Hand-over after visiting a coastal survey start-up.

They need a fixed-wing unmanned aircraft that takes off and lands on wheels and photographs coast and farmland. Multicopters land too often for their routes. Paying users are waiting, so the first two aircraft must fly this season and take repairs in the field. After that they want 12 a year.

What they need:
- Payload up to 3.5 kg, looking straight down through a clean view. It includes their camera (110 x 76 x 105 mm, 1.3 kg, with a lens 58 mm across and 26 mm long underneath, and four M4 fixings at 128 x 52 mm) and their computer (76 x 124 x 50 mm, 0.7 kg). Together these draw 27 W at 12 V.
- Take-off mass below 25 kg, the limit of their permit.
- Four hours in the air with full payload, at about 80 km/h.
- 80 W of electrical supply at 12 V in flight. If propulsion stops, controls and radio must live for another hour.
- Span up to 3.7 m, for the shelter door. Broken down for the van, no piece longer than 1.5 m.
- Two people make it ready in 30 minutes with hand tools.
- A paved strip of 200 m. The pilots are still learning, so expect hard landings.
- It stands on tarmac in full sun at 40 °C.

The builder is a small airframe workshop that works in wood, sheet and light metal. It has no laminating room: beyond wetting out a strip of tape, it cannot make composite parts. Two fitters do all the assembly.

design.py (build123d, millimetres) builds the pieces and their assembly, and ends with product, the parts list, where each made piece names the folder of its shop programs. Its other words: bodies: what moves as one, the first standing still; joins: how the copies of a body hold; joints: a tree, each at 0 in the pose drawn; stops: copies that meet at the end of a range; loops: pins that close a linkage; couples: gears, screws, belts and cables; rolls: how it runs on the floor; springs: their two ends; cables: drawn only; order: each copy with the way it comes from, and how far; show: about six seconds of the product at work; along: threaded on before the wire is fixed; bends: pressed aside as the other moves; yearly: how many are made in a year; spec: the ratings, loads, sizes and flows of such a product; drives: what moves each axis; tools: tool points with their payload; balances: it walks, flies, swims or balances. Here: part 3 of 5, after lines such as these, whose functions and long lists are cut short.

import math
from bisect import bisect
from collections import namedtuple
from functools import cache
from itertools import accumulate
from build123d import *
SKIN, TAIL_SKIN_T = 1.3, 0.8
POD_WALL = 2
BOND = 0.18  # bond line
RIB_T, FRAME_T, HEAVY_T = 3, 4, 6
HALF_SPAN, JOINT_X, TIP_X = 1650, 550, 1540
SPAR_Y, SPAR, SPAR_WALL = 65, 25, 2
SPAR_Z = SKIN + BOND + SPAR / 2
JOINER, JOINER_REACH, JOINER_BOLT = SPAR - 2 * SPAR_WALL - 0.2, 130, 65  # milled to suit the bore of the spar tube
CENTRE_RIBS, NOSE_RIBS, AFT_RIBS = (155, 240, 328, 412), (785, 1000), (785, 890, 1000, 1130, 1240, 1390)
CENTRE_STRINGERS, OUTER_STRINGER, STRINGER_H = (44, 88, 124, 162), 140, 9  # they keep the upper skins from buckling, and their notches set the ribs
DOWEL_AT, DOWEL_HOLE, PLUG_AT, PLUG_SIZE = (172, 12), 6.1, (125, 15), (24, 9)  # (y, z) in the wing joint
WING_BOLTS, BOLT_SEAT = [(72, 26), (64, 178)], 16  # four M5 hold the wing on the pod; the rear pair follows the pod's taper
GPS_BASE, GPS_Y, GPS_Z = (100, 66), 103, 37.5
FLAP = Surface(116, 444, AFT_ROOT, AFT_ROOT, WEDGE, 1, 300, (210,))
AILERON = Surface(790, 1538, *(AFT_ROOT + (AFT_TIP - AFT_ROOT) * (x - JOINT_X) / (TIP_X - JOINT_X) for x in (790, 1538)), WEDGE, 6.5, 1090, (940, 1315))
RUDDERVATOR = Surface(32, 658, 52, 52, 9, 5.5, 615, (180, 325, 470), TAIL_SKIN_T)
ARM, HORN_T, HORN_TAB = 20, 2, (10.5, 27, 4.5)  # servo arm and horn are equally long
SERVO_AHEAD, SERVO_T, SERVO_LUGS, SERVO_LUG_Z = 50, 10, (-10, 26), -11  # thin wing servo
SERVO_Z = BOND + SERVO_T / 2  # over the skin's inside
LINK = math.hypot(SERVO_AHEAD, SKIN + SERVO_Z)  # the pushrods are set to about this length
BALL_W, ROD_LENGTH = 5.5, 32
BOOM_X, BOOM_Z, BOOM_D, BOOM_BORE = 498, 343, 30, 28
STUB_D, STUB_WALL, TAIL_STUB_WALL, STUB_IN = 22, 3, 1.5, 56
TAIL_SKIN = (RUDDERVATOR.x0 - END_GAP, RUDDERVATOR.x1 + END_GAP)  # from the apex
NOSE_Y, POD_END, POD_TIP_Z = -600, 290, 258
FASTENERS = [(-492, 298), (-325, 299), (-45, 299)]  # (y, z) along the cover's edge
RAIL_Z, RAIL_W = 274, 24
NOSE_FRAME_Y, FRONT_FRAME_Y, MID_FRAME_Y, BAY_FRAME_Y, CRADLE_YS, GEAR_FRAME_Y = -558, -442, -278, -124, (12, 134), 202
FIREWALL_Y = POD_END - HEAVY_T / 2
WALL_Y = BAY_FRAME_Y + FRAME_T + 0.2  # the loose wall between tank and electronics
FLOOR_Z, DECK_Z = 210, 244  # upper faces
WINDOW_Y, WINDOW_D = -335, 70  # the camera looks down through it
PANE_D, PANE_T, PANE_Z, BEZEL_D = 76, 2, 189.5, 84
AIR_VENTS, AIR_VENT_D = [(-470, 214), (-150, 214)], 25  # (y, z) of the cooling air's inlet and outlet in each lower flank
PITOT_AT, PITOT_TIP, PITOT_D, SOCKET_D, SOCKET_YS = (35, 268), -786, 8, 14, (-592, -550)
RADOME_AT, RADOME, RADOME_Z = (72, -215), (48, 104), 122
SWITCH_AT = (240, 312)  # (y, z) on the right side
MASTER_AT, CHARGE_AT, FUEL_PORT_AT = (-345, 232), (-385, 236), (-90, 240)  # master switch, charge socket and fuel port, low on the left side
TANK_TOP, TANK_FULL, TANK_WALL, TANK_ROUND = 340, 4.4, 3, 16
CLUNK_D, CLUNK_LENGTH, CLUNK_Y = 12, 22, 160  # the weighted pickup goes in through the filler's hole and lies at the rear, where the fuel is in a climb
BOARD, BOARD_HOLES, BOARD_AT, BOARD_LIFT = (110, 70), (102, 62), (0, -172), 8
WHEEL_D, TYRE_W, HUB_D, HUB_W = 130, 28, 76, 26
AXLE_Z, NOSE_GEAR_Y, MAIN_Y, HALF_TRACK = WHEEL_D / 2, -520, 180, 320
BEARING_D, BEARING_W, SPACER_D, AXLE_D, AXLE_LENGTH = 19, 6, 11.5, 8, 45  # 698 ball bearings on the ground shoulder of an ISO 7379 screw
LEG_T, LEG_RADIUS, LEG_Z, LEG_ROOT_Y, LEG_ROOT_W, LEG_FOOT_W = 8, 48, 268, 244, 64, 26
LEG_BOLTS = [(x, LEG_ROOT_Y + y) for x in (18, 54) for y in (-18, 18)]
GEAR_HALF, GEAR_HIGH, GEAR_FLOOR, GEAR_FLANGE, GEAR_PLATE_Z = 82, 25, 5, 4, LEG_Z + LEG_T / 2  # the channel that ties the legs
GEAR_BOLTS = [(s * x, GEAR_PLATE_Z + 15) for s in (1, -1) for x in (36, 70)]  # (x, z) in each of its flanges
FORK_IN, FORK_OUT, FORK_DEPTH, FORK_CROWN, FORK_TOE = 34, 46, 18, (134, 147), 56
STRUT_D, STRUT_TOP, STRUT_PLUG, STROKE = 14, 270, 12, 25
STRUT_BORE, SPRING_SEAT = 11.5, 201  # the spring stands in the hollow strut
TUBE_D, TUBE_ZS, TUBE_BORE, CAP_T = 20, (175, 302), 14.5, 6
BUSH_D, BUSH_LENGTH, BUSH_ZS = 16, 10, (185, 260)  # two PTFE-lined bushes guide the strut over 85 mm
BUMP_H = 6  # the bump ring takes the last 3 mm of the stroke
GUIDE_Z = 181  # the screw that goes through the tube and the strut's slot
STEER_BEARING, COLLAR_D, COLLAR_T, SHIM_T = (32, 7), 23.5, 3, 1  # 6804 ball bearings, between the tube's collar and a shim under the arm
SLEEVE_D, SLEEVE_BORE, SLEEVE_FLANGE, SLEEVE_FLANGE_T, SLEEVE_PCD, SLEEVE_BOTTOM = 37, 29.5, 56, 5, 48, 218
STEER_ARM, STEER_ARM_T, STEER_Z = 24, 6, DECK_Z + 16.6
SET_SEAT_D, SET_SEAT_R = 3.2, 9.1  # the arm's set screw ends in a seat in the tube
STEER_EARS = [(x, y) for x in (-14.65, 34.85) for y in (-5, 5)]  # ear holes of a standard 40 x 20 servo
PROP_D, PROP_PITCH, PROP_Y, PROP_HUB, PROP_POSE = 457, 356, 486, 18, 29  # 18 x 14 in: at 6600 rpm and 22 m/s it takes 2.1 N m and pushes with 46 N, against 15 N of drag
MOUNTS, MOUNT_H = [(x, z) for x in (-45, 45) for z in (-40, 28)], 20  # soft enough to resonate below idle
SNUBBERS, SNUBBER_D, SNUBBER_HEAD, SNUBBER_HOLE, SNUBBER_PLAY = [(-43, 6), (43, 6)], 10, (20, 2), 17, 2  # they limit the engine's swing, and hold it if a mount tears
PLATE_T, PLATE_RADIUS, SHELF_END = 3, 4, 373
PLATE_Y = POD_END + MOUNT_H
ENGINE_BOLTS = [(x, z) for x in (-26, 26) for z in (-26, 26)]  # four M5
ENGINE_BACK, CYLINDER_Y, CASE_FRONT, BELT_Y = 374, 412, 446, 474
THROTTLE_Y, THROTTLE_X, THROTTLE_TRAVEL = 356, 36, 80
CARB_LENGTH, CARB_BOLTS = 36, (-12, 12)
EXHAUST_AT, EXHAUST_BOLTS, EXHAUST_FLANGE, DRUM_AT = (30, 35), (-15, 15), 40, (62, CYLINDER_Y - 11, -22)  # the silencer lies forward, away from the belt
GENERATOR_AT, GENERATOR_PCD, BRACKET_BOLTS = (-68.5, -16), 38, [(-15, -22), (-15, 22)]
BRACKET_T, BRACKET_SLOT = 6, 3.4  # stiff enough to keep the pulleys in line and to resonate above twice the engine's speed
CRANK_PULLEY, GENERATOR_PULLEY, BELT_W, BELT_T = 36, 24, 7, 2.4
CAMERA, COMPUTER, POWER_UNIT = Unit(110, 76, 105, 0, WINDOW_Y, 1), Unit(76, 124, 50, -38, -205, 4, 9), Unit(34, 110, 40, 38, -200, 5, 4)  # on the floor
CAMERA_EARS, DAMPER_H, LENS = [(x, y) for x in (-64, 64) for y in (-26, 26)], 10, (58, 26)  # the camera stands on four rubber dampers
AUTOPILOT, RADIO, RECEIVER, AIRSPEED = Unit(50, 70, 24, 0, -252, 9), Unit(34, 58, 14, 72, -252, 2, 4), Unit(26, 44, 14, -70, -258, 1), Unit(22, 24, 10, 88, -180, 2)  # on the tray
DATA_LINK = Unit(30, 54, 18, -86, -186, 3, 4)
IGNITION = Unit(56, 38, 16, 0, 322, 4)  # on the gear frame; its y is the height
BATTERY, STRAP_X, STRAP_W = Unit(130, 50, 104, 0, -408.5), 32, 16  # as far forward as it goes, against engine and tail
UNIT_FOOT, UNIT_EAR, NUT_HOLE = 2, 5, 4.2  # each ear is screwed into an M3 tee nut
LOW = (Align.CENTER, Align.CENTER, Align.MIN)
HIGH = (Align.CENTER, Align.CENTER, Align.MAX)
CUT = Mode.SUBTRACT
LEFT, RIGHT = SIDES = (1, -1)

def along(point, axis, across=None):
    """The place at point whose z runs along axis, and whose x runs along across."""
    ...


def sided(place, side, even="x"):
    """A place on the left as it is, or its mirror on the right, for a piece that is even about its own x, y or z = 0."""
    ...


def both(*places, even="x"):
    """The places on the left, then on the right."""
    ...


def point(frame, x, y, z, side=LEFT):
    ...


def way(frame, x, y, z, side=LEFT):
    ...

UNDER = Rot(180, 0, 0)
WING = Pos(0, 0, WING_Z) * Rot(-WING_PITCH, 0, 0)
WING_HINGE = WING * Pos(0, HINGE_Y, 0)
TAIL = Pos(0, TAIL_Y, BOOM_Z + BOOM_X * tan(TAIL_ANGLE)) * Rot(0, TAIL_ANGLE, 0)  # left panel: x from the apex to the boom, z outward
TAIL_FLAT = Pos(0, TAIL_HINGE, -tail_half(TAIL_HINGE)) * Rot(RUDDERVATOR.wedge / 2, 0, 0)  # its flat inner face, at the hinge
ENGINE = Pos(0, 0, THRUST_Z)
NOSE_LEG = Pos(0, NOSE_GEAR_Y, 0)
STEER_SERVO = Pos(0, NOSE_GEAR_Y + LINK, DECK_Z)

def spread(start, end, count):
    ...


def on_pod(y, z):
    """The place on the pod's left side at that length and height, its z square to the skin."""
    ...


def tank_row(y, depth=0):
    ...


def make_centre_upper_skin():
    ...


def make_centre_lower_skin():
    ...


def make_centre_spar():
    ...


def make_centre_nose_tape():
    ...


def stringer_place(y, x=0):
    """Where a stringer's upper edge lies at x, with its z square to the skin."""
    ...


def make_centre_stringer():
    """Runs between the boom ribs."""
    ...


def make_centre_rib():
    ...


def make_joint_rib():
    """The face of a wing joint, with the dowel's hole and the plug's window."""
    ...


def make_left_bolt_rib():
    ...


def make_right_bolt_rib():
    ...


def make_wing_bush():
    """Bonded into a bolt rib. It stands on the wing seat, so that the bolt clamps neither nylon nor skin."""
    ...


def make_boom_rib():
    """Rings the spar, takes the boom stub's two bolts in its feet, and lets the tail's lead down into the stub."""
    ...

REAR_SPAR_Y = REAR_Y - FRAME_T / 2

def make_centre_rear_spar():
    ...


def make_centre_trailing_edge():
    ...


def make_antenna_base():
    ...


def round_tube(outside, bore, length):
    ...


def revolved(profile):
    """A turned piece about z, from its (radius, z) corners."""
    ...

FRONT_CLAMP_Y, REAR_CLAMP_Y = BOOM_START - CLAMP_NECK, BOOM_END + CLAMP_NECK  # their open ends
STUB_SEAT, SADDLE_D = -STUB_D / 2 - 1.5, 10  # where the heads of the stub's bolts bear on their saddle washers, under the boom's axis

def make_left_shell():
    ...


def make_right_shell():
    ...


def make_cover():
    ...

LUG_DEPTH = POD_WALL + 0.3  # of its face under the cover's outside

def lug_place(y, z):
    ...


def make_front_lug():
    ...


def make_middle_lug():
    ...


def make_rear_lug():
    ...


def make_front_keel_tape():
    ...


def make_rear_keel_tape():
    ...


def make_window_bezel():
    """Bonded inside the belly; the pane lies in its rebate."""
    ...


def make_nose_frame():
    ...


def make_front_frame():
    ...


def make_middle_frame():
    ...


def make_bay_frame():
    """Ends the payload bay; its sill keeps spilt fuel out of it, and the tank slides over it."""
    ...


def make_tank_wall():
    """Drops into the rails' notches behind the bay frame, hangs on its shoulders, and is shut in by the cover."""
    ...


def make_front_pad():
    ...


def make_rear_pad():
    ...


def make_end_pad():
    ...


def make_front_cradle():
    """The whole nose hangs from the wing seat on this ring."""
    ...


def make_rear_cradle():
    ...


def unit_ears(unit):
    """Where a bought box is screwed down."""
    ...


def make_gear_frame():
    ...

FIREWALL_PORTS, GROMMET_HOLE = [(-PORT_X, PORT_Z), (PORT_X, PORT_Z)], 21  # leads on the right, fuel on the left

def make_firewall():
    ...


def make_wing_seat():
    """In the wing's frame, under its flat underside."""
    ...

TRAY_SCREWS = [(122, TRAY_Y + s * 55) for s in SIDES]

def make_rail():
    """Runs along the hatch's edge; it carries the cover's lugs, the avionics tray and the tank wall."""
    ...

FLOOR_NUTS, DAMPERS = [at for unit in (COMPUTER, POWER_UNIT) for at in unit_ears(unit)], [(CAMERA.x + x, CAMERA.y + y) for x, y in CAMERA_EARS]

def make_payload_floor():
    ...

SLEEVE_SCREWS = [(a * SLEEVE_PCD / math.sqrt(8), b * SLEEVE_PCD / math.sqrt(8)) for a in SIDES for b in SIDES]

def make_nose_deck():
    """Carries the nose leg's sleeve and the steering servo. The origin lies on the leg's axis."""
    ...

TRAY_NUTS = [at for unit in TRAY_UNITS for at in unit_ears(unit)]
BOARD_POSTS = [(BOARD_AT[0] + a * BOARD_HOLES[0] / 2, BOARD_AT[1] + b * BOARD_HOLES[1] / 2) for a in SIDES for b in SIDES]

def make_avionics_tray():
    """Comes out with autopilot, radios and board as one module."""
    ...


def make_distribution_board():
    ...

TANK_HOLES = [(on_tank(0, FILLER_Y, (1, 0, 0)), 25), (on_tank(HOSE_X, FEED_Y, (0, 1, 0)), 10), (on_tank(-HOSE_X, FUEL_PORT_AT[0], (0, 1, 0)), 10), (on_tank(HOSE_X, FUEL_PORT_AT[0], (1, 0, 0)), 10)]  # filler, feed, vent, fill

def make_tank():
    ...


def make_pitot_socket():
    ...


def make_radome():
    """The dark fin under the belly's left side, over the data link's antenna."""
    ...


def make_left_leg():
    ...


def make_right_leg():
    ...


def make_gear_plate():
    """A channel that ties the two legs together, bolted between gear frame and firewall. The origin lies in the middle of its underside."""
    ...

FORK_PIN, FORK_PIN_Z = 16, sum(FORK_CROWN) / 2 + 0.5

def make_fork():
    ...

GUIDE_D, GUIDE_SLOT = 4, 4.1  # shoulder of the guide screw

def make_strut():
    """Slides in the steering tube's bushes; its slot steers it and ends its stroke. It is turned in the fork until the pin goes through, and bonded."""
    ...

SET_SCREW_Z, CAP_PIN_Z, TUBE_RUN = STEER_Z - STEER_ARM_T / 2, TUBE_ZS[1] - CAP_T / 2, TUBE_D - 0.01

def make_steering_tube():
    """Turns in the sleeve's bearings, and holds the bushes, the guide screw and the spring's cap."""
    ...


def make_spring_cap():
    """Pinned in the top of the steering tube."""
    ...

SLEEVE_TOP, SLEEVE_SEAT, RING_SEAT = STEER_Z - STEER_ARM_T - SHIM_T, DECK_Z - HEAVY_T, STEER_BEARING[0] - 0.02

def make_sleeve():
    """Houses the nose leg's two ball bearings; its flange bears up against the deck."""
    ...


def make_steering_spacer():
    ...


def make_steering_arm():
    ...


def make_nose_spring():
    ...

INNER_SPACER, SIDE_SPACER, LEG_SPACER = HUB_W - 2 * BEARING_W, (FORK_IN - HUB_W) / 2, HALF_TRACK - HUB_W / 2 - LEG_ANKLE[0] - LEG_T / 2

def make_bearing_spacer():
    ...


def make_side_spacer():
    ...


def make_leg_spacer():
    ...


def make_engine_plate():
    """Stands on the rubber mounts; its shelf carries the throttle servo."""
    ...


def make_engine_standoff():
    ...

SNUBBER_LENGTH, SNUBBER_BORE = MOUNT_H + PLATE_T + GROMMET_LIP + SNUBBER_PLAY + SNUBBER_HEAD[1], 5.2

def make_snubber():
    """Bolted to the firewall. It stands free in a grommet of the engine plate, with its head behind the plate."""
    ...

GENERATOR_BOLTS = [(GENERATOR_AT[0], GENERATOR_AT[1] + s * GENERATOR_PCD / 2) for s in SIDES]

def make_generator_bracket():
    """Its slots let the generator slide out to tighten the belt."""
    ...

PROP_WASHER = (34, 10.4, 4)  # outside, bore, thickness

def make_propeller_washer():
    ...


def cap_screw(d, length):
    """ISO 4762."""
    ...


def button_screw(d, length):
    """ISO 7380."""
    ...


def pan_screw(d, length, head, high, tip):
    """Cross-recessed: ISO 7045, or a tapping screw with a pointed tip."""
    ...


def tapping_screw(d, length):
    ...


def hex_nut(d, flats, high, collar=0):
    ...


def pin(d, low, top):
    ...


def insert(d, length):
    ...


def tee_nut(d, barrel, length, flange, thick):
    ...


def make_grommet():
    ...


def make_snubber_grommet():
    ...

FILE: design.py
def make_standoff():
    with BuildPart() as standoff:
        Cylinder(0.59 * 5.5, BOARD_LIFT, align=LOW)
        chamfer(standoff.edges().filter_by(GeomType.CIRCLE), 0.08 * 5.5)
        with BuildSketch():
            RegularPolygon(5.5 / 2, 6, major_radius=False, rotation=30)
        extrude(amount=BOARD_LIFT, mode=Mode.INTERSECT)
        Hole(3 / 2)
    return standoff.part


def shoulder_screw(d, length, thread, reach, head, high, key):
    """ISO 7379; z = 0 is the end of its shoulder."""
    r, top = d / 2 - 0.01, length + high
    blank = revolved([(0, -reach), (0.38 * thread, -reach), (thread / 2, 0.12 * thread - reach), (thread / 2, 0), (r, 0), (r, length), (head / 2, length), (head / 2, top - 0.4), (head / 2 - 0.4, top), (0, top)])
    with BuildPart() as screw:
        add(blank)
        with BuildSketch(Plane.XY.offset(top)):
            RegularPolygon(key / 2, 6, major_radius=False)
        extrude(amount=-0.6 * high, mode=CUT)
    return screw.part


def make_guide_screw():
    return shoulder_screw(GUIDE_D, TUBE_D, 3, 7, 7, 3, 2)


def make_axle():
    return shoulder_screw(AXLE_D, AXLE_LENGTH, 6, 11, 13, 5.5, 4)


def spring_pin(length):
    """ISO 8752, 3 mm, from z = 0 down."""
    with BuildPart() as rolled, Locations((0, 0, -length / 2)):
        Cylinder(3 / 2, length)
        chamfer(rolled.edges().filter_by(GeomType.CIRCLE), 0.6, 0.3)
        Cylinder(1.8 / 2, length, mode=CUT)
        with Locations((0, -3 / 2, 0)):
            Box(0.36, 3, length, mode=CUT)
    return rolled.part


def make_dowel():
    """Its bullet nose, at z = 0, finds the hole in the centre wing."""
    return revolved([(0, 0), (1, 0), (2.3, 2.5), (3, 6), (3, 29.4), (2.4, 30), (0, 30)])


def make_stub_washer():
    """z = 0 is its flat face; its saddle lies along y."""
    with BuildPart() as washer:
        Cylinder(SADDLE_D / 2, 4, align=LOW)
        Hole(4.3 / 2)
        with Locations(along((0, 0, -STUB_SEAT), (0, 1, 0))):
            Cylinder(STUB_D / 2, 2 * SADDLE_D, mode=CUT)
    return washer.part


def make_thin_servo():
    """The output's axis is z, and z = 0 is the outer face of its arm."""
    with BuildPart() as case:
        with Locations((8, 0, -3.5)):
            Box(30, SERVO_T, 30.5, align=HIGH)
        fillet(case.edges().filter_by(Axis.Z), 1)
        with Locations((sum(SERVO_LUGS) / 2, 0, SERVO_LUG_Z)):
            Box(SERVO_LUGS[1] - SERVO_LUGS[0] + 6, SERVO_T, 7)
        with Locations(*[along((x, 0, SERVO_LUG_Z), (0, 1, 0)) for x in SERVO_LUGS]):
            Cylinder(2 / 2, SERVO_T, mode=CUT)
        Cylinder(5.1 / 2, 14, mode=CUT)
    return case.part


def servo_arm(reach, spline, depth):
    with BuildPart() as arm:
        with BuildSketch():
            Circle(spline / 2 + 1.5)
            with Locations((reach / 2, 0)):
                SlotCenterToCenter(reach, 6)
            with Locations((reach, 0)):
                Circle(2 / 2, mode=CUT)
        extrude(amount=-HORN_T)
        Cylinder(spline / 2, depth, align=HIGH)
        Cylinder(2.2, 1.2, align=LOW)
    return arm.part


def make_thin_servo_arm():
    return servo_arm(ARM, 5, 6.9)


def make_steering_servo():
    """A standard 40 x 20 servo; its ears lie on z = 0."""
    with BuildPart() as case:
        with Locations((10.1, 0, -26.7)):
            Box(40.4, 20, 36.7, align=LOW)
        fillet(case.edges().filter_by(Axis.Z), 1)
        with BuildSketch():
            with Locations((10.1, 0)):
                RectangleRounded(54.5, 20, 1.6)
            with Locations(*STEER_EARS):
                Circle(3.4 / 2, mode=CUT)
        extrude(amount=2.5)
        with Locations((0, 0, 10), (8, 0, 10)):
            Cylinder(6, 1.6, align=LOW)
        with Locations((0, 0, 9.6)):
            Cylinder(6 / 2, 3, align=LOW, mode=CUT)
    return case.part


def make_steering_servo_arm():
    return servo_arm(STEER_ARM, 5.9, 6.9)


def make_link_ball():
    with BuildPart() as ball:
        Sphere(2.6)
        Cylinder(1.7, BALL_W)
        Hole(2.05 / 2)
    return ball.part


def make_link_socket():
    with BuildPart() as socket:
        Cylinder(4, 3)
        with Locations(along((3.2, 0, 0), (1, 0, 0))):
            Cone(1.4, 2.5, 3.3, align=LOW)
        with Locations(along((6.5, 0, 0), (1, 0, 0))):
            Cylinder(2.5, 10.5, align=LOW)
        with Locations(along((8, 0, 0), (1, 0, 0))):
            Cylinder(3 / 2, 9, align=LOW, mode=CUT)
        Sphere(2.65, mode=CUT)
    return socket.part


def make_tyre():
    with BuildPart() as tyre:
        with BuildSketch(Plane.XZ) as section:
            with Locations((HUB_D / 2, 0)):
                Rectangle((WHEEL_D - HUB_D) / 2, TYRE_W, align=(Align.MIN, Align.CENTER))
            fillet(section.vertices().group_by(Axis.X)[-1], 13)
            fillet(section.vertices().group_by(Axis.X)[0], 4)
        revolve(axis=Axis.Z)
    return tyre.part


def make_hub():
    half = [(8, INNER_SPACER / 2), (BEARING_D / 2 - 0.02, INNER_SPACER / 2), (BEARING_D / 2 - 0.02, HUB_W / 2), (13, HUB_W / 2), (15, 3), (HUB_D / 2 - 5, 3), (HUB_D / 2 - 3, 11), (HUB_D / 2, 11)]
    blank = revolved([*half, *((r, -z) for r, z in half[::-1])])
    with BuildPart() as hub:
        add(blank)
        with PolarLocations(24, 6):
            Cylinder(7, HUB_W, mode=CUT)
    return hub.part

def make_engine():
    """28 cc two-stroke single with its cylinder upright."""
    with BuildPart() as engine:
        with Locations(along((0, ENGINE_BACK, 0), (0, 1, 0))):
            Cylinder(28, CASE_FRONT - ENGINE_BACK, align=LOW)
            Cylinder(15, BELT_Y - 8 - ENGINE_BACK, align=LOW)
        with BuildSketch(Plane.XZ.offset(-ENGINE_BACK)):
            for angle in (45, -45):
                SlotCenterToCenter(2 * math.hypot(*ENGINE_BOLTS[0]), 12, rotation=angle)
        extrude(amount=-10)
        with Locations(*[along((x, CASE_FRONT, z), (0, 1, 0)) for x, z in BRACKET_BOLTS]):
            Cylinder(5.5, 12, align=HIGH)
        with BuildSketch(Plane.XY.offset(12)):
            with Locations((0, CYLINDER_Y)):
                RectangleRounded(48, 48, 8)
        extrude(amount=74)
        with Locations((EXHAUST_AT[0], CYLINDER_Y, EXHAUST_AT[1])):
            Box(12, EXHAUST_FLANGE, 16, align=(Align.MAX, Align.CENTER, Align.CENTER))
        for z, width in ((47, 72), (52.5, 76), (58, 78), (63.5, 78), (69, 78), (74.5, 76), (80, 70)):  # cooling fins
            with BuildSketch(Plane.XY.offset(z)):
                with Locations((0, CYLINDER_Y)):
                    RectangleRounded(width, 66, 16)
            extrude(amount=1.8)
        for x, top in ((6, 95), (14, 94), (21, 92), (28, 88)):  # head fins
            with Locations((x, CYLINDER_Y, 81), (-x, CYLINDER_Y, 81)):
                Box(1.8, 54, top - 81, align=LOW)
        with Locations((PLUG_X, CYLINDER_Y, 84)):  # M10 x 1 spark plug
            Cylinder(8.5, PLUG_Z - 84, align=LOW)
            Cylinder(4, PLUG_Z - 84 + 11, align=LOW)
        with Locations((16, CYLINDER_Y, 84)):  # decompression valve
            Cylinder(10.5, 19, align=LOW)
        with Locations((*PROBE_AT, 81)):
            Cylinder(4.5, 7, align=LOW)
        with Locations((*PROBE_AT, 88)):
            Cylinder(4 / 2, 7, align=HIGH, mode=CUT)
        with Locations((14, CASE_FRONT + 9, 8)):  # Hall sensor
            Box(10, 12, 8)
        for d, depth, holes in ((5, 10, ENGINE_BOLTS), (4, 12, [(0, z) for z in CARB_BOLTS]), (13, 16, [(0, 0)])):
            with Locations(*[along((x, ENGINE_BACK, z), (0, 1, 0)) for x, z in holes]):
                Cylinder(d / 2, depth, align=LOW, mode=CUT)
        for d, depth, holes in ((4, 10, BRACKET_BOLTS), (12.1, 42, [(0, 0)])):
            with Locations(*[along((x, CASE_FRONT, z), (0, 1, 0)) for x, z in holes]):
                Cylinder(d / 2, 2 * depth, mode=CUT)
        with Locations(*[along((EXHAUST_AT[0], CYLINDER_Y + y, EXHAUST_AT[1]), (1, 0, 0)) for y in EXHAUST_BOLTS]):
            Cylinder(4 / 2, 10, align=HIGH, mode=CUT)
        with Locations((EXHAUST_AT[0], CYLINDER_Y, EXHAUST_AT[1])):
            Box(24, 16, 10, mode=CUT)
    return engine.part


PLUG_X, PLUG_Z, PROBE_AT = -15, 97, (0, CYLINDER_Y - 28)


def pulley(d, y):
    """(radius, y) corners of a flanged pulley."""
    r, half = d / 2, BELT_W / 2 + 0.5
    return [(r + 1.5, y - half - 1.5), (r + 1.5, y - half), (r, y - half), (r, y + half), (r + 1.5, y + half), (r + 1.5, y + half + 1.5)]


def make_crankshaft():
    """With its pulley, the propeller's backplate and an M10 stud. Its z is the aircraft's y."""
    wheel = pulley(CRANK_PULLEY, BELT_Y)
    return revolved([(0, CASE_FRONT - 41.9), (6, CASE_FRONT - 41.9), (6, wheel[0][1]), *wheel, (13, wheel[-1][1]), (13, PROP_Y - 6), (18, PROP_Y - 5), (18, PROP_Y), (5, PROP_Y), (5, PROP_Y + 37), (0, PROP_Y + 37)])


def make_plug_cap():
    with BuildPart() as cap:
        Cylinder(9, 13, align=LOW)
        with Locations((0, 0, 12)):
            Sphere(8.6)
        with Locations(along((0, 0, 12), (-1, 0, -0.1))):
            Cone(8, 4.5, 24, align=LOW)
        Cylinder(7.7 / 2, 11.5, align=LOW, mode=CUT)
    return cap.part


def make_head_probe():
    return revolved([(0, -6), (2, -6), (2, 0), (3.5, 0), (3.5, 4), (2.5, 4), (2.5, 27), (0, 27)])


def make_carburettor():
    front = ENGINE_BACK - CARB_LENGTH
    with BuildPart() as carb:
        with Locations((0, THROTTLE_Y, 0)):
            Box(26, CARB_LENGTH, 34)
        with Locations(along((-13, THROTTLE_Y, 0), (-1, 0, 0))):  # diaphragm cover
            Cylinder(14, 5, align=LOW)
        with Locations(along((13, THROTTLE_Y, 0), (1, 0, 0))):
            Cylinder(5, THROTTLE_X - 16, align=LOW)
        with Locations((0, THROTTLE_Y + 8, 17)):  # nipple for 3 mm fuel hose
            Cylinder(2, 7, align=LOW)
        with Locations(along((0, front, 0), (0, -1, 0))):
            Cylinder(8, 12, align=LOW)
            Cylinder(13 / 2, 100, mode=CUT)
        with Locations(*[along((0, front, z), (0, 1, 0)) for z in CARB_BOLTS]):
            Cylinder(4.3 / 2, CARB_LENGTH, align=LOW, mode=CUT)
        with Locations(along((-11, THROTTLE_Y, 0), (1, 0, 0))):
            Cylinder(4.1 / 2, 50, align=LOW, mode=CUT)
    return carb.part


def make_throttle_shaft():
    """Butterfly, shaft and lever; z = 0 is the lever's outer face."""
    lever = servo_arm(ARM, 4, THROTTLE_X + 10.9)
    with BuildPart() as shaft:
        add(lever)
        with Locations(Pos(0, 0, -THROTTLE_X) * Rot(0, 0, -THROTTLE_TRAVEL / 2) * Rot(0, 90, 0)):
            Cylinder(12.6 / 2, 0.8)
    return shaft.part


def make_air_filter():
    return revolved([(7.7, 0), (12, 0), (19, 4), (19, 17), (15, 22), (0, 22), (0, 18), (7.7, 18)])


def make_silencer():
    x, z = EXHAUST_AT
    with BuildPart() as silencer:
        with Locations((x, CYLINDER_Y, z)):
            Box(5, EXHAUST_FLANGE, 16, align=(Align.MIN, Align.CENTER, Align.CENTER))
        with BuildSketch(Plane.XZ.offset(-CYLINDER_Y)):
            Polygon((x + 4, z - 7), (x + 4, z + 7), (x + 16, z + 7), (74, -8), (54, -8), (x + 8, z - 7), align=None)
        extrude(amount=10, both=True)
        with Locations(along(DRUM_AT, (0, 1, 0))):
            Cylinder(20, 70)
        fillet([e for e in silencer.edges().filter_by(GeomType.CIRCLE) if abs(e.radius - 20) < 0.01 and e.is_closed], 6)
        with Locations(along(Vector(DRUM_AT) + (0, 18, -8), (0.2, 0.3, -1))):
            Cylinder(6, 36, align=LOW)
            Cylinder(5, 36, align=LOW, mode=CUT)
        with Locations(*[along((x, CYLINDER_Y + y, z), (1, 0, 0)) for y in EXHAUST_BOLTS]):
            Cylinder(4.4 / 2, 5, align=LOW, mode=CUT)
        with Locations(along(DRUM_AT, (0, 1, 0))):
            Cylinder(17, 60, mode=CUT)
        with BuildSketch(Plane.XZ.offset(-CYLINDER_Y)):
            Polygon((x, z - 5), (x, z + 5), (x + 15, z + 5), (72, -12), (58, -12), (x + 9, z - 5), align=None)
        extrude(amount=8, both=True, mode=CUT)
    return silencer.part


def make_generator():
    """Its z is the aircraft's y, and z = 0 its mounting face."""
    blank = revolved([(0, -38), (20, -38), (23, -35), (23, 0), (3.05, 0), (3.05, -34), (0, -34)])
    with BuildPart() as case:
        add(blank)
        with Locations(*[(0, s * GENERATOR_PCD / 2) for s in SIDES]):
            Cylinder(3 / 2, 7, align=HIGH, mode=CUT)
        with PolarLocations(23, 12, 15), Locations((0, 0, -20)):
            Box(3, 4, 20, mode=CUT)
    return case.part


def make_generator_rotor():
    wheel = pulley(GENERATOR_PULLEY, BELT_Y - CASE_FRONT)
    return revolved([(0, -33.9), (3, -33.9), (3, wheel[0][1]), *wheel, (0, wheel[-1][1])])


def make_belt():
    span = math.hypot(*GENERATOR_AT)
    lean = math.asin((CRANK_PULLEY - GENERATOR_PULLEY) / 2 / span)

    def loop(more):
        (a, b), big, small = (math.sin(lean), math.cos(lean)), CRANK_PULLEY / 2 + more, GENERATOR_PULLEY / 2 + more
        p, q, r, s = (big * a, big * b), (span + small * a, small * b), (span + small * a, -small * b), (big * a, -big * b)
        return Wire([Edge.make_line(p, q), Edge.make_three_point_arc(q, (span + small, 0), r), Edge.make_line(r, s), Edge.make_three_point_arc(s, (-big, 0), p)])

    band = Face(loop(BELT_T), [loop(0.02)])
    with BuildPart() as belt:
        extrude(band, amount=BELT_W / 2, both=True)
    return belt.part


BLADE_ROWS = [(12, 24, 11), (35, 31, 8.5), (65, 37, 6), (100, 39, 4.6), (140, 35, 3.6), (180, 27, 2.6), (210, 17, 1.7), (PROP_D / 2, 5, 0.8)]  # radius, chord, thickness


def make_propeller():
    """Two blades along z; it turns about y."""
    def section(r, chord, thick):
        angle = min(math.degrees(math.atan2(PROP_PITCH, 2 * math.pi * r)), 18 + r / 8)
        nose, tail = (0.45 * chord, 0), (-0.55 * chord, 0)
        sides = [Edge.make_bezier(nose, (nose[0], bulge * thick), (0, 1.3 * bulge * thick), tail) for bulge in (-0.85, 0.3)]
        return Face(Wire(sides)).moved(Pos(0, PROP_HUB / 2 + 1, r) * Rot(0, 0, -angle))

    blade = Solid.make_loft([section(*row).outer_wire() for row in BLADE_ROWS])
    with BuildPart() as propeller:
        with Locations(along((0, 0, 0), (0, 1, 0))):
            Cylinder(20, PROP_HUB, align=LOW)
        with Locations(Rot(0, 0, 0), Rot(0, 180, 0)):
            add(blade)
        with Locations(along((0, 0, 0), (0, 1, 0))):
            Hole(10.1 / 2)
    return propeller.part


def buffer_plate(d, thick, thread, stud):
    return revolved([(0, -stud), (0.4 * thread, -stud), (thread / 2, 0.5 - stud), (thread / 2, 0), (d / 2 - 0.3, 0), (d / 2 - 0.3, thick), (0, thick)])


def buffer_rubber(d, thick):
    """As high as it is across, with its plates."""
    return revolved([(0, thick), (d / 2, thick), (d / 2, d - thick), (0, d - thick)])


def make_mount_foot():
    return buffer_plate(MOUNT_H, 2, 6, 12)


def make_mount_rubber():
    return buffer_rubber(MOUNT_H, 2)


def make_damper_foot():
    return buffer_plate(DAMPER_H, 1, 4, 10)


def make_damper_rubber():
    return buffer_rubber(DAMPER_H, 1)


def boxed(unit, rows=(0,), ear=UNIT_EAR, hole=3.2):
    """A bought box on a foot with two ears in each row, with sockets in its lid."""
    with BuildPart() as box:
        with BuildSketch():
            RectangleRounded(unit.length, unit.width, 3)
        extrude(amount=unit.height)
        chamfer(box.edges().group_by(Axis.Z)[-1], 1)
        with BuildSketch(), Locations(*[(0, y) for y in rows]):
            SlotCenterToCenter(unit.length + 2 * ear, 2 * UNIT_EAR)
            with GridLocations(unit.length + 2 * ear, 0, 2, 1):
                Circle(hole / 2, mode=CUT)
        extrude(amount=UNIT_FOOT)
        with Locations((0, unit.width / 2 - 6, unit.height)), GridLocations(unit.length / (unit.ports + 0.4), 0, unit.ports, 1):
            Box(unit.length / (unit.ports + 2), 6.5, 7, mode=CUT)
        if unit.ribs:
            with Locations((0, -5, unit.height)), GridLocations((unit.length - 6) / unit.ribs, 0, unit.ribs, 1):
                Box(2.5, unit.width - 22, 6, mode=CUT)
    return box.part


def make_camera():
    body = boxed(CAMERA, {y for _, y in CAMERA_EARS}, CAMERA_EARS[-1][0] - CAMERA.length / 2, 4.3)
    with BuildPart() as camera:
        add(body)
        Cylinder(LENS[0] / 2, LENS[1], align=HIGH)
        with Locations((0, 0, -LENS[1])):
            Cylinder(21, 2, align=LOW, mode=CUT)
    return camera.part


def make_window_pane():
    with BuildPart() as pane:
        Cylinder(PANE_D / 2, PANE_T, align=LOW)
    return pane.part


def make_air_vent():
    """Bonded into its hole; z = 0 is the pod's outside."""
    r = (AIR_VENT_D - BOND) / 2
    blank = revolved([(0, 0.4), (r - 1.2, 0.4), (r - 1.2, -5), (r - 0.4, -5), (r, -4), (r, 0), (r + 2, 0), (r + 1.5, 1.2), (0, 1.2)])
    with BuildPart() as vent:
        add(blank)
        for y in spread(-9, 9, 6):
            with Locations((0, y, 0)):
                Box(2 * math.sqrt((r - 1.4) ** 2 - (abs(y) + 1.4) ** 2), 2.8, 4, mode=CUT)
    return vent.part


def make_battery():
    with BuildPart() as battery:
        Box(BATTERY.length, BATTERY.width, BATTERY.height, align=LOW)
        fillet(battery.edges().filter_by(Axis.X), 3)
    return battery.part


def make_strap():
    with BuildPart() as strap:
        with BuildSketch(Plane.YZ), Locations((0, (BATTERY.height - FRAME_T) / 2)):
            RectangleRounded(BATTERY.width + 3, BATTERY.height + FRAME_T + 3, 3)
            RectangleRounded(BATTERY.width, BATTERY.height + FRAME_T, 1.2, mode=CUT)
        extrude(amount=STRAP_W / 2, both=True)
    return strap.part


def make_gps_antenna():
    with BuildPart() as puck:
        with BuildSketch():
            RectangleRounded(55, 50, 12)
        extrude(amount=13)
        fillet(puck.edges().group_by(Axis.Z)[-1], 4)
    return puck.part


def make_link_antenna():
    return revolved([(0, -70), (3, -70), (4.5, -66), (5, 0), (6.35 / 2, 0), (6.35 / 2, 11), (0, 11)])


def make_pitot_tube():
    length = SOCKET_YS[1] + 4 - PITOT_TIP
    return revolved([(1, 0), (2, 0), (2, 3), (PITOT_D / 2, 3), (PITOT_D / 2, length - 22), (2.5, length - 18), (2.5, length - 2), (1, length)])


def make_switch():
    with BuildPart() as switch:
        with Locations((0, 0, -POD_WALL - 0.6)):
            Box(13, 8, 10, align=HIGH)
            Cylinder(6 / 2, 8, align=LOW)
        with Locations((0, 0, 5)):
            Cone(1.3, 1.6, 10, align=LOW)
    return switch.part


def make_master_switch():
    """Two sprung wings snap out behind the skin; z = 0 is the pod's outside."""
    blank = revolved([(0, -18), (9.5, -18), (9.9, -12), (9.9, 0), (11.5, 0), (11.5, 1), (10.5, 2), (0, 2)])
    with BuildPart() as switch:
        add(blank)
        with BuildSketch(Plane.XZ):
            Polygon((-9.6, -11), (9.6, -11), (10.4, -POD_WALL - 0.4), (-10.4, -POD_WALL - 0.4), align=None)
        extrude(amount=2, both=True)
        with Locations(Pos(0, 0, 1.5) * Rot(9, 0, 0)):
            Cylinder(7.5, 3)
    return switch.part


def make_charge_socket():
    """For a 5.5 x 2.5 barrel plug."""
    return revolved([(0, -16), (7, -16), (7, -POD_WALL - 0.6), (6, -POD_WALL - 0.6), (6, 3), (2.8, 3), (2.8, -7), (1.25, -7), (1.25, 1), (0, 1)])


def make_fuel_port():
    """A self-sealing coupling for the fuel pump's probe, with its hose barb along y."""
    blank = revolved([(0, -10), (7, -10), (7, -POD_WALL - 0.6), (5, -POD_WALL - 0.6), (5, 4), (2, 4), (2, -1), (0, -1)])
    with BuildPart() as port:
        add(blank)
        with Locations(along((0, 0, -7), (0, 1, 0))):
            Cylinder(2, 16, align=LOW)
    return port.part


def make_filler():
    """Its rubber neck is squeezed by a fifth in the tank's wall, and a barb lies behind the wall."""
    return revolved([(9, -9), (12, -9), (14.3, -4), (13.5, -4), (13.5, 0), (17, 0), (17, 3), (15, 3), (15, 15), (14, 16), (0, 16), (0, 13), (9, 13)])


ELBOW = (14, 0, 8)  # the end of a tank fitting's barb


def make_tank_fitting():
    """A brass elbow in a barbed rubber bung."""
    blank = revolved([(0, -8), (4.6, -8), (6, -4), (5.4, -4), (5.4, 0), (8, 0), (8, 4), (3, 4), (3, 11), (0, 11)])
    with BuildPart() as fitting:
        add(blank)
        with Locations(along((0, 0, ELBOW[2]), (1, 0, 0))):
            Cylinder(2, ELBOW[0], align=LOW)
            Cylinder(1.2, ELBOW[0], align=LOW, mode=CUT)
        with Locations((0, 0, ELBOW[2] + 1.3)):
            Cylinder(1.4, 20, align=HIGH, mode=CUT)
    return fitting.part


def make_clunk():
    """z = 0 is the end of its nipple."""
    r = CLUNK_D / 2
    return revolved([(1.2, 0), (2, 0), (2, -7), (r - 1, -7), (r, -8), (r, 2 - CLUNK_LENGTH), (r - 2, -CLUNK_LENGTH), (1.2, -CLUNK_LENGTH)])


def make_joint_socket():
    with BuildPart() as socket:
        Box(14, *PLUG_SIZE, align=(Align.MAX, Align.CENTER, Align.CENTER))
        Box(15, 20.2, 6.2, mode=CUT)
    return socket.part


def make_joint_plug():
    with BuildPart() as plug:
        Box(12, *PLUG_SIZE, align=(Align.MIN, Align.CENTER, Align.CENTER))
        Box(14, 20, 6)
    return plug.part


def make_boom_socket():
    """Its flange is bonded on a stub's end, which is z = 0."""
    return revolved([(0, -12), (7.8, -12), (7.8, 0), (10.5, 0), (10.5, 2), (3.05, 2), (3.05, -8), (0, -8)])


def make_boom_plug():
    """Its flange is bonded on a clamp's inner end, which is z = 0; it mates as the boom is pushed on."""
    return revolved([(0, -11.7), (2.4, -11.7), (3, -11), (3, -1.4), (10.6, -1.4), (10.6, 0), (13.4, 0), (13.4, 1.5), (5, 1.5), (5, 8), (0, 8)])


def make_loom_socket():
    """Flush with the wing's underside, with a lead-in for the plug."""
    return revolved([(0, 9), (11, 9), (11, 3.5), (15, 3.5), (15, SKIN + BOND), (11.8, SKIN + BOND), (11.8, 0), (10.2, 0), (9.1, 1.2), (9.1, 6.5), (0, 6.5)])


def make_loom_plug():
    """Its flange is bonded under the wing seat; its floating nose mates as the wing is set down."""
    blank = revolved([(0, -15.5), (9, -15.5), (9, -HEAVY_T - 2), (15, -HEAVY_T - 2), (15, -HEAVY_T), (10.1, -HEAVY_T), (10.1, -0.5), (9, -0.5), (9, 4.5), (7.5, 6), (0, 6)])
    with BuildPart() as plug:
        add(blank)
        with Locations(along((0, 0, -12), (0, -1, 0))):
            Cylinder(3.4, 16, align=LOW)
    return plug.part


# ======== Where the copies stand

SURFACES = [("flap", FLAP, WING_HINGE), ("aileron", AILERON, WING_HINGE), ("ruddervator", RUDDERVATOR, TAIL * TAIL_FLAT)]
HANDS = {LEFT: "left", RIGHT: "right"}
Linkage = namedtuple("Linkage", "name servo pivot out arm")  # axes of the servo and of what it moves, the side that the rod lies on, both arms
LINKAGES = [Linkage(f"{HANDS[side]} {name}", point(hinge, s.horn + HORN_T / 2, -SERVO_AHEAD, s.skin + SERVO_Z, side), point(hinge, s.horn + HORN_T / 2, 0, 0, side), way(hinge, 1, 0, 0, side), way(hinge, 0, 0, -1, side) * ARM)
            for name, s, hinge in SURFACES for side in SIDES]
THROTTLE = Linkage("throttle", point(ENGINE, THROTTLE_X, THROTTLE_Y, -LINK), point(ENGINE, THROTTLE_X, THROTTLE_Y, 0), Vector(1, 0, 0), way(Rot(THROTTLE_TRAVEL / 2, 0, 0), 0, -1, 0) * ARM)
STEERING = Linkage("steering", Vector(0, NOSE_GEAR_Y + LINK, STEER_Z), Vector(0, NOSE_GEAR_Y, STEER_Z), Vector(0, 0, 1), Vector(STEER_ARM, 0, 0))
LINKAGES += [THROTTLE, STEERING]
THIN_SERVOS = [*(along(k.servo, k.out, way(hinge, 0, 1, 0, side)) for k, (hinge, side) in zip(LINKAGES, [(hinge, side) for _, _, hinge in SURFACES for side in SIDES])), along(THROTTLE.servo, THROTTLE.out, (0, -1, 0))]


def link_ends(lift):
    """Both ends of each pushrod, lift above the arms: first at the servo, then at what it moves."""
    return [along(near + k.arm + k.out * lift, k.out, far - near) for k in LINKAGES for near, far in ((k.servo, k.pivot), (k.pivot, k.servo))]


def at_servos(*places, even="x"):
    """These places at each of the six surfaces' horns, from the bond line inside the skin."""
    return [place for _, s, hinge in SURFACES for place in both(*[hinge * Pos(s.horn, 0, s.skin + BOND) * p for p in places], even=even)]


def in_surface(index, *places, even="x"):
    return both(*[SURFACES[index][2] * place for place in places], even=even)


def aft(x, y, z):
    """A place whose z points aft."""
    return along((x, y, z), (0, 1, 0), (1, 0, 0))


def fore(x, y, z):
    return along((x, y, z), (0, -1, 0), (1, 0, 0))


def at_ears(place):
    """That place at each ear of the boxes on the floor, on the tray and on the gear frame."""
    return [frame * Pos(*at) * place for frame, ears in ((FLOOR, FLOOR_NUTS), (TRAY_TOP, TRAY_NUTS), (GEAR_FRAME_BACK, unit_ears(IGNITION))) for at in ears]


AXLES = [along((0, NOSE_GEAR_Y, AXLE_Z), (1, 0, 0)), *both(along((HALF_TRACK, MAIN_Y, AXLE_Z), (1, 0, 0)))]  # nose, left, right
BEARINGS = [axle * Pos(0, 0, z) for axle in AXLES for z in (-HUB_W / 2, HUB_W / 2 - BEARING_W)]
CLAMPS = [place for side in SIDES for place in (aft(side * BOOM_X, FRONT_CLAMP_Y, BOOM_Z), along((side * BOOM_X, REAR_CLAMP_Y, BOOM_Z), (0, -1, 0), (-1, 0, 0)))]
FLOOR, TRAY_TOP = Pos(0, 0, FLOOR_Z), Pos(0, 0, RAIL_Z + 2 * FRAME_T)
GEAR_FRAME_BACK = along((0, GEAR_FRAME_Y + FRAME_T / 2, 2 * IGNITION.y), (0, 1, 0), (1, 0, 0))
MOUNT_PLACES = [ENGINE * aft(x, POD_END, z) for x, z in MOUNTS]
SNUBBER_PLACES = [ENGINE * aft(x, POD_END, z) for x, z in SNUBBERS]
DAMPER_PLACES, CAMERA_BASE = [FLOOR * Pos(*at) for at in DAMPERS], FLOOR * Pos(0, 0, DAMPER_H)
GEAR_BOLT_PLACES = [(place(x, y, z), wall + GEAR_FLANGE) for place, y, wall in ((fore, GEAR_FRAME_Y - FRAME_T / 2, FRAME_T), (aft, POD_END, HEAVY_T)) for x, z in GEAR_BOLTS]  # under the head, and the grip
STEER_BEARINGS = [NOSE_LEG * Pos(0, 0, z) for z in (SLEEVE_BOTTOM, SLEEVE_TOP - STEER_BEARING[1])]
AXLE_HEADS = [AXLES[0] * Pos(0, 0, FORK_OUT / 2), *(axle * Pos(0, 0, FORK_IN / 2) for axle in AXLES[1:])]
AXLE_ENDS = [AXLES[0] * Pos(0, 0, -FORK_OUT / 2) * UNDER, *(axle * Pos(0, 0, -HUB_W / 2 - LEG_SPACER - LEG_T) * UNDER for axle in AXLES[1:])]
END_PAD_Z = 256
CLUNK_PLACE = fore(0, CLUNK_Y, tank_row(CLUNK_Y + CLUNK_LENGTH / 2)[1] + TANK_WALL + CLUNK_D / 2 + 0.5)
MASTER_PLACE, CHARGE_PLACE, FUEL_PORT_PLACE = (on_pod(*at) for at in (MASTER_AT, CHARGE_AT, FUEL_PORT_AT))
AIR_VENT_PLACES = both(*[on_pod(*at) for at in AIR_VENTS])
SWITCH_PLACE = sided(on_pod(*SWITCH_AT), RIGHT)
TAIL_MIDDLE = sum(TAIL_SKIN) / 2
JOINER_LIFT = (SPAR - JOINER) / 2 - SPAR_WALL  # its bolts draw the joiner up against the spar

if __name__ == "__main__":
    ENGINE_TURNED = ENGINE * aft(0, 0, 0)
    hatch_screw, servo_screw, deck_screw = tapping_screw(2.2, 9.5), pan_screw(2, 6, 4, 1.6, 0.24), tapping_screw(2.9, 9.5)

    def copies(piece, places):
        return [place * piece for place in places]

    assembly = Compound(children=[
        Pos() * make_left_shell(),  # Left shell-1
        Pos() * make_right_shell(),  # Right shell-1
        Pos() * make_front_keel_tape(),  # Front keel tape-1
        Pos() * make_rear_keel_tape(),  # Rear keel tape-1
        *copies(make_air_vent(), AIR_VENT_PLACES),  # Air vent
        Pos() * make_window_bezel(),  # Window bezel-1
        Pos(0, WINDOW_Y, PANE_Z) * make_window_pane(),  # Window pane-1
        Pos() * make_cover(),  # Cover-1
        *copies(button_screw(3, 8), both(*[on_pod(*at) for at in FASTENERS])),  # Cover screw
        *copies(insert(3, 4), both(*[on_pod(*at) * Pos(0, 0, -LUG_DEPTH) for at in FASTENERS])),  # Cover insert
        *copies(make_front_lug(), both(lug_place(*FASTENERS[0]), even="y")),  # Front lug
        *copies(make_middle_lug(), both(lug_place(*FASTENERS[1]), even="y")),  # Middle lug
        *copies(make_rear_lug(), both(lug_place(*FASTENERS[2]), even="y")),  # Rear lug
        *copies(make_rail(), both(Pos(0, 0, RAIL_Z + FRAME_T / 2), even="z")),  # Rail
        Pos(0, NOSE_FRAME_Y, 0) * make_nose_frame(),  # Nose frame-1
        Pos(0, FRONT_FRAME_Y, 0) * make_front_frame(),  # Front frame-1
        Pos(0, MID_FRAME_Y, 0) * make_middle_frame(),  # Middle frame-1
        Pos(0, BAY_FRAME_Y, 0) * make_bay_frame(),  # Bay frame-1
        Pos(0, WALL_Y, 0) * make_tank_wall(),  # Tank wall-1
        Pos(0, CRADLE_YS[0], 0) * make_front_cradle(),  # Front cradle-1
        Pos(0, CRADLE_YS[1], 0) * make_rear_cradle(),  # Rear cradle-1
        Pos(0, CRADLE_YS[0], 0) * make_front_pad(),  # Front pad-1
        Pos(0, CRADLE_YS[1], 0) * make_rear_pad(),  # Rear pad-1
        *copies(make_end_pad(), [aft(0, WALL_Y + FRAME_T / 2, END_PAD_Z), fore(0, GEAR_FRAME_Y - FRAME_T / 2, END_PAD_Z)]),  # End pad
        Pos(0, GEAR_FRAME_Y, 0) * make_gear_frame(),  # Gear frame-1
        Pos(0, FIREWALL_Y, 0) * make_firewall(),  # Firewall-1
        WING * make_wing_seat(),  # Wing seat-1
        *copies(tee_nut(5, 6.5, 5.8, 17, 1.2), [place * Pos(0, 0, -HEAVY_T) * UNDER for place in (*both(*[WING * Pos(*at) for at in WING_BOLTS]), *SNUBBER_PLACES)]),  # Tee nut
        FLOOR * make_payload_floor(),  # Payload floor-1
        Pos(0, NOSE_GEAR_Y, DECK_Z) * make_nose_deck(),  # Nose deck-1
        Pos() * make_tank(),  # Tank-1
        TANK_HOLES[0][0] * make_filler(),  # Filler-1
        TANK_HOLES[1][0] * make_tank_fitting(),  # Feed fitting-1
        TANK_HOLES[2][0] * make_tank_fitting(),  # Vent fitting-1
        TANK_HOLES[3][0] * make_tank_fitting(),  # Fill fitting-1
        FUEL_PORT_PLACE * make_fuel_port(),  # Fuel port-1
        FUEL_PORT_PLACE * hex_nut(10, 13, 2),  # Fuel port nut-1
        CLUNK_PLACE * make_clunk(),  # Clunk-1
        fore(PITOT_AT[0], SOCKET_YS[1], PITOT_AT[1]) * make_pitot_socket(),  # Pitot socket-1
        fore(PITOT_AT[0], SOCKET_YS[1] + 4, PITOT_AT[1]) * make_pitot_tube(),  # Pitot tube-1
        Pos() * make_radome(),  # Radome-1
        Pos(*RADOME_AT, FLOOR_Z - FRAME_T) * make_link_antenna(),  # Link antenna-1
        Pos(*RADOME_AT, FLOOR_Z) * hex_nut(6.35, 8, 2),  # Antenna nut-1
        SWITCH_PLACE * make_switch(),  # Ignition switch-1
        SWITCH_PLACE * hex_nut(6, 8, 1.6),  # Switch nut-1
        MASTER_PLACE * make_master_switch(),  # Master switch-1
        CHARGE_PLACE * make_charge_socket(),  # Charge socket-1
        CHARGE_PLACE * hex_nut(12, 14, 2),  # Charge socket nut-1

        FLOOR * Pos(BATTERY.x, BATTERY.y) * make_battery(),  # Battery-1
        *copies(make_strap(), both(FLOOR * Pos(STRAP_X, BATTERY.y))),  # Battery strap
        CAMERA_BASE * Pos(CAMERA.x, CAMERA.y) * make_camera(),  # Camera-1
        *copies(make_damper_foot(), DAMPER_PLACES),  # Damper foot
        *copies(make_damper_rubber(), DAMPER_PLACES),  # Damper rubber
        *copies(make_damper_foot(), [place * Pos(0, 0, DAMPER_H) * UNDER for place in DAMPER_PLACES]),  # Damper head
        *copies(tee_nut(4, 5.5, 3.8, 14, 1), [place * Pos(0, 0, -FRAME_T) * UNDER for place in DAMPER_PLACES]),  # Damper tee nut
        *copies(hex_nut(4, 7, 3.2, 1.8), [place * Pos(0, 0, DAMPER_H + UNIT_FOOT) for place in DAMPER_PLACES]),  # Damper nut
        FLOOR * Pos(COMPUTER.x, COMPUTER.y) * boxed(COMPUTER),  # Payload computer-1
        FLOOR * Pos(POWER_UNIT.x, POWER_UNIT.y) * boxed(POWER_UNIT),  # Power unit-1
        Pos(0, 0, RAIL_Z + FRAME_T) * make_avionics_tray(),  # Avionics tray-1
        TRAY_TOP * Pos(AUTOPILOT.x, AUTOPILOT.y) * boxed(AUTOPILOT),  # Autopilot-1
        TRAY_TOP * Pos(RADIO.x, RADIO.y) * boxed(RADIO),  # Telemetry radio-1
        TRAY_TOP * Pos(RECEIVER.x, RECEIVER.y) * boxed(RECEIVER),  # Receiver-1
        TRAY_TOP * Pos(AIRSPEED.x, AIRSPEED.y) * boxed(AIRSPEED),  # Airspeed sensor-1
        TRAY_TOP * Pos(DATA_LINK.x, DATA_LINK.y) * boxed(DATA_LINK),  # Data link-1
        GEAR_FRAME_BACK * Pos(IGNITION.x, IGNITION.y) * boxed(IGNITION),  # Ignition box-1
        *copies(button_screw(3, 6), at_ears(Pos(0, 0, UNIT_FOOT))),  # Unit screw
        *copies(button_screw(3, 8), both(*[TRAY_TOP * Pos(*at) for at in TRAY_SCREWS])),  # Tray screw
        *copies(tee_nut(3, NUT_HOLE, 3.8, 9, 0.8), [*at_ears(Pos(0, 0, -FRAME_T) * UNDER), *both(*[Pos(*at, RAIL_Z) * UNDER for at in TRAY_SCREWS])]),  # Small tee nut
        *copies(make_grommet(), [aft(x, FIREWALL_Y, z) for x, z in FIREWALL_PORTS]),  # Grommet
        TRAY_TOP * Pos(*BOARD_AT, BOARD_LIFT) * make_distribution_board(),  # Distribution board-1
        *copies(make_standoff(), [TRAY_TOP * Pos(*at) for at in BOARD_POSTS]),  # Board standoff
        *copies(cap_screw(3, 5), [TRAY_TOP * Pos(*at, BOARD_LIFT + 1.6) for at in BOARD_POSTS]),  # Board screw
        *copies(button_screw(3, 8), [TRAY_TOP * Pos(*at, -FRAME_T) * UNDER for at in BOARD_POSTS]),  # Standoff screw

        Pos(0, LEG_ROOT_Y, GEAR_PLATE_Z) * make_gear_plate(),  # Gear plate-1
        *copies(button_screw(5, 20), [place for place, _ in GEAR_BOLT_PLACES]),  # Gear bolt
        *copies(hex_nut(5, 8, 4.7, 1.5), [place * Pos(0, 0, -grip) * UNDER for place, grip in GEAR_BOLT_PLACES]),  # Gear nut
        Pos() * make_left_leg(),  # Left leg-1
        Pos() * make_right_leg(),  # Right leg-1
        *copies(cap_screw(6, 12), both(*[Pos(x, y, GEAR_PLATE_Z + GEAR_FLOOR) for x, y in LEG_BOLTS])),  # Leg screw
        NOSE_LEG * make_sleeve(),  # Sleeve-1

        *copies(button_screw(4, 12), [NOSE_LEG * Pos(x, y, DECK_Z + 0.8) for x, y in SLEEVE_SCREWS]),  # Sleeve screw
        *copies(round_tube(9, 4.3, 0.8), [NOSE_LEG * Pos(x, y, DECK_Z) for x, y in SLEEVE_SCREWS]),  # Sleeve washer
        *copies(round_tube(STEER_BEARING[0], 24.3, STEER_BEARING[1]), STEER_BEARINGS),  # Steering bearing outer ring
        *copies(round_tube(23.8, TUBE_D, STEER_BEARING[1]), STEER_BEARINGS),  # Steering bearing inner ring
        NOSE_LEG * Pos(0, 0, SLEEVE_BOTTOM + STEER_BEARING[1]) * make_steering_spacer(),  # Steering spacer-1
        NOSE_LEG * Pos(0, 0, SLEEVE_TOP) * round_tube(24, TUBE_D + 0.1, SHIM_T),  # Steering shim-1
        NOSE_LEG * make_steering_tube(),  # Steering tube-1
        *copies(round_tube(BUSH_D, STRUT_D, BUSH_LENGTH), [NOSE_LEG * Pos(0, 0, z) for z in BUSH_ZS]),  # Strut bush
        NOSE_LEG * Pos(0, 0, CAP_PIN_Z) * make_spring_cap(),  # Spring cap-1
        fore(0, NOSE_GEAR_Y - TUBE_D / 2, CAP_PIN_Z) * spring_pin(TUBE_D),  # Cap pin-1
        NOSE_LEG * Pos(0, 0, STEER_Z) * make_steering_arm(),  # Steering arm-1
        along((-SET_SEAT_R - 6, NOSE_GEAR_Y, SET_SCREW_Z), (-1, 0, 0)) * pin(3, -6, 0),  # Set screw-1
        NOSE_LEG * Pos(0, 0, SPRING_SEAT) * make_nose_spring(),  # Nose spring-1
        NOSE_LEG * make_strut(),  # Strut-1
        fore(0, NOSE_GEAR_Y + TUBE_D / 2, GUIDE_Z) * make_guide_screw(),  # Guide screw-1
        aft(0, NOSE_GEAR_Y + TUBE_D / 2, GUIDE_Z) * hex_nut(3, 5.5, 2.4, 1.6),  # Guide nut-1
        NOSE_LEG * Pos(0, 0, FORK_CROWN[1]) * round_tube(TUBE_D, STRUT_D - 0.2, BUMP_H),  # Bump ring-1
        NOSE_LEG * make_fork(),  # Fork-1
        fore(0, NOSE_GEAR_Y - FORK_PIN / 2, FORK_PIN_Z) * spring_pin(FORK_PIN),  # Fork pin-1
        STEER_SERVO * make_steering_servo(),  # Steering servo-1
        along(STEERING.servo, STEERING.out, STEERING.arm) * make_steering_servo_arm(),  # Steering servo arm-1
        *copies(deck_screw, [STEER_SERVO * Pos(x, y, 2.5) for x, y in STEER_EARS]),  # Deck screw
        *copies(make_tyre(), AXLES),  # Tyre
        *copies(make_hub(), AXLES),  # Hub
        *copies(round_tube(BEARING_D, SPACER_D + 0.5, BEARING_W), BEARINGS),  # Bearing outer ring
        *copies(round_tube(SPACER_D, AXLE_D, BEARING_W), BEARINGS),  # Bearing inner ring
        *copies(make_bearing_spacer(), [axle * Pos(0, 0, -INNER_SPACER / 2) for axle in AXLES]),  # Bearing spacer
        *copies(make_side_spacer(), [*(axle * Pos(0, 0, HUB_W / 2) for axle in AXLES), AXLES[0] * Pos(0, 0, -FORK_IN / 2)]),  # Side spacer
        *copies(make_leg_spacer(), [axle * Pos(0, 0, -HUB_W / 2 - LEG_SPACER) for axle in AXLES[1:]]),  # Leg spacer
        *copies(make_axle(), [place * Pos(0, 0, -AXLE_LENGTH) for place in AXLE_HEADS]),  # Axle
        *copies(round_tube(12, 6.4, 1.6), AXLE_ENDS),  # Axle washer
        *copies(hex_nut(6, 10, 5.2, 1.8), [place * Pos(0, 0, 1.6) for place in AXLE_ENDS]),  # Axle nut

        *copies(make_mount_foot(), MOUNT_PLACES),  # Mount foot
        *copies(make_mount_rubber(), MOUNT_PLACES),  # Mount rubber
        *copies(make_mount_foot(), [place * Pos(0, 0, MOUNT_H) * UNDER for place in MOUNT_PLACES]),  # Mount head
        *copies(tee_nut(6, 7.5, 5.8, 19, 1.3), [place * Pos(0, 0, -HEAVY_T) * UNDER for place in MOUNT_PLACES]),  # Mount tee nut
        *copies(hex_nut(6, 10, 5.2, 1.8), [place * Pos(0, 0, MOUNT_H + PLATE_T) for place in MOUNT_PLACES]),  # Mount nut
        *copies(make_snubber(), SNUBBER_PLACES),  # Snubber
        *copies(cap_screw(5, 35), [place * Pos(0, 0, SNUBBER_LENGTH) for place in SNUBBER_PLACES]),  # Snubber screw
        *copies(make_snubber_grommet(), [place * Pos(0, 0, MOUNT_H + PLATE_T / 2) for place in SNUBBER_PLACES]),  # Snubber grommet
        ENGINE * make_engine_plate(),  # Engine plate-1
        *copies(make_engine_standoff(), [ENGINE * aft(x, PLATE_Y + PLATE_T, z) for x, z in ENGINE_BOLTS]),  # Engine standoff
        *copies(cap_screw(5, 75), [ENGINE * fore(x, PLATE_Y, z) for x, z in ENGINE_BOLTS]),  # Engine screw
        ENGINE * make_engine(),  # Engine-1
        ENGINE_TURNED * make_crankshaft(),  # Crankshaft-1
        ENGINE * Pos(PLUG_X, CYLINDER_Y, PLUG_Z) * make_plug_cap(),  # Plug cap-1
        ENGINE * Pos(*PROBE_AT, 88) * make_head_probe(),  # Head probe-1
        ENGINE * make_carburettor(),  # Carburettor-1
        along(THROTTLE.pivot, THROTTLE.out, THROTTLE.arm) * make_throttle_shaft(),  # Throttle shaft-1
        *copies(cap_screw(4, 45), [ENGINE * fore(0, ENGINE_BACK - CARB_LENGTH, z) for z in CARB_BOLTS]),  # Carburettor screw
        ENGINE * fore(0, ENGINE_BACK - CARB_LENGTH - 4.5, 0) * make_air_filter(),  # Air filter-1
        ENGINE * make_silencer(),  # Silencer-1
        *copies(cap_screw(4, 12), [ENGINE * along((EXHAUST_AT[0] + 5, CYLINDER_Y + y, EXHAUST_AT[1]), (1, 0, 0)) for y in EXHAUST_BOLTS]),  # Silencer screw
        ENGINE * Pos(0, CASE_FRONT + BRACKET_T / 2, 0) * make_generator_bracket(),  # Generator bracket-1
        *copies(cap_screw(4, 14), [ENGINE * aft(x, CASE_FRONT + BRACKET_T, z) for x, z in BRACKET_BOLTS]),  # Bracket screw
        ENGINE * aft(GENERATOR_AT[0], CASE_FRONT, GENERATOR_AT[1]) * make_generator(),  # Generator-1
        ENGINE * aft(GENERATOR_AT[0], CASE_FRONT, GENERATOR_AT[1]) * make_generator_rotor(),  # Generator rotor-1
        *copies(cap_screw(3, 12), [ENGINE * aft(x, CASE_FRONT + BRACKET_T, z) for x, z in GENERATOR_BOLTS]),  # Generator screw
        ENGINE * along((0, BELT_Y, 0), (0, 1, 0), (GENERATOR_AT[0], 0, GENERATOR_AT[1])) * make_belt(),  # Belt-1
        ENGINE * Pos(0, PROP_Y, 0) * Rot(0, -PROP_POSE, 0) * make_propeller(),  # Propeller-1
        ENGINE * aft(0, PROP_Y + PROP_HUB, 0) * make_propeller_washer(),  # Propeller washer-1
        ENGINE * aft(0, PROP_Y + PROP_HUB + PROP_WASHER[2], 0) * hex_nut(10, 16, 8.4, 3),  # Propeller nut-1

        WING * make_centre_lower_skin(),  # Centre lower skin-1
        WING * make_centre_upper_skin(),  # Centre upper skin-1
        WING * make_centre_nose_tape(),  # Centre nose tape-1
        *copies(make_centre_stringer(), [WING * stringer_place(y) for y in CENTRE_STRINGERS]),  # Centre stringer
        WING * Pos(0, SPAR_Y, SPAR_Z) * make_centre_spar(),  # Centre spar-1
        WING * Pos(0, REAR_SPAR_Y, 0) * make_centre_rear_spar(),  # Centre rear spar-1
        *copies(make_centre_rib(), both(*[WING * Pos(x, 0, 0) for x in CENTRE_RIBS])),  # Centre rib
        *copies(make_joint_rib(), both(*[WING * Pos(JOINT_X + s * (BOND + HEAVY_T / 2), 0, 0) for s in (-1, 1)])),  # Joint rib
        WING * Pos(WING_BOLTS[0][0], 0, 0) * make_left_bolt_rib(),  # Left bolt rib-1
        WING * Pos(-WING_BOLTS[0][0], 0, 0) * make_right_bolt_rib(),  # Right bolt rib-1
        *copies(make_wing_bush(), both(*[WING * Pos(*at) for at in WING_BOLTS])),  # Wing bush
        *copies(make_boom_rib(), both(WING * Pos(BOOM_X, 0, 0))),  # Boom rib
        WING * make_centre_trailing_edge(),  # Centre trailing edge-1
        *copies(cap_screw(5, 25), both(*[WING * Pos(*at, BOLT_SEAT) for at in WING_BOLTS])),  # Wing bolt
        WING * make_antenna_base(),  # Antenna base-1
        WING * Pos(0, GPS_Y, GPS_Z) * make_gps_antenna(),  # Satellite antenna-1
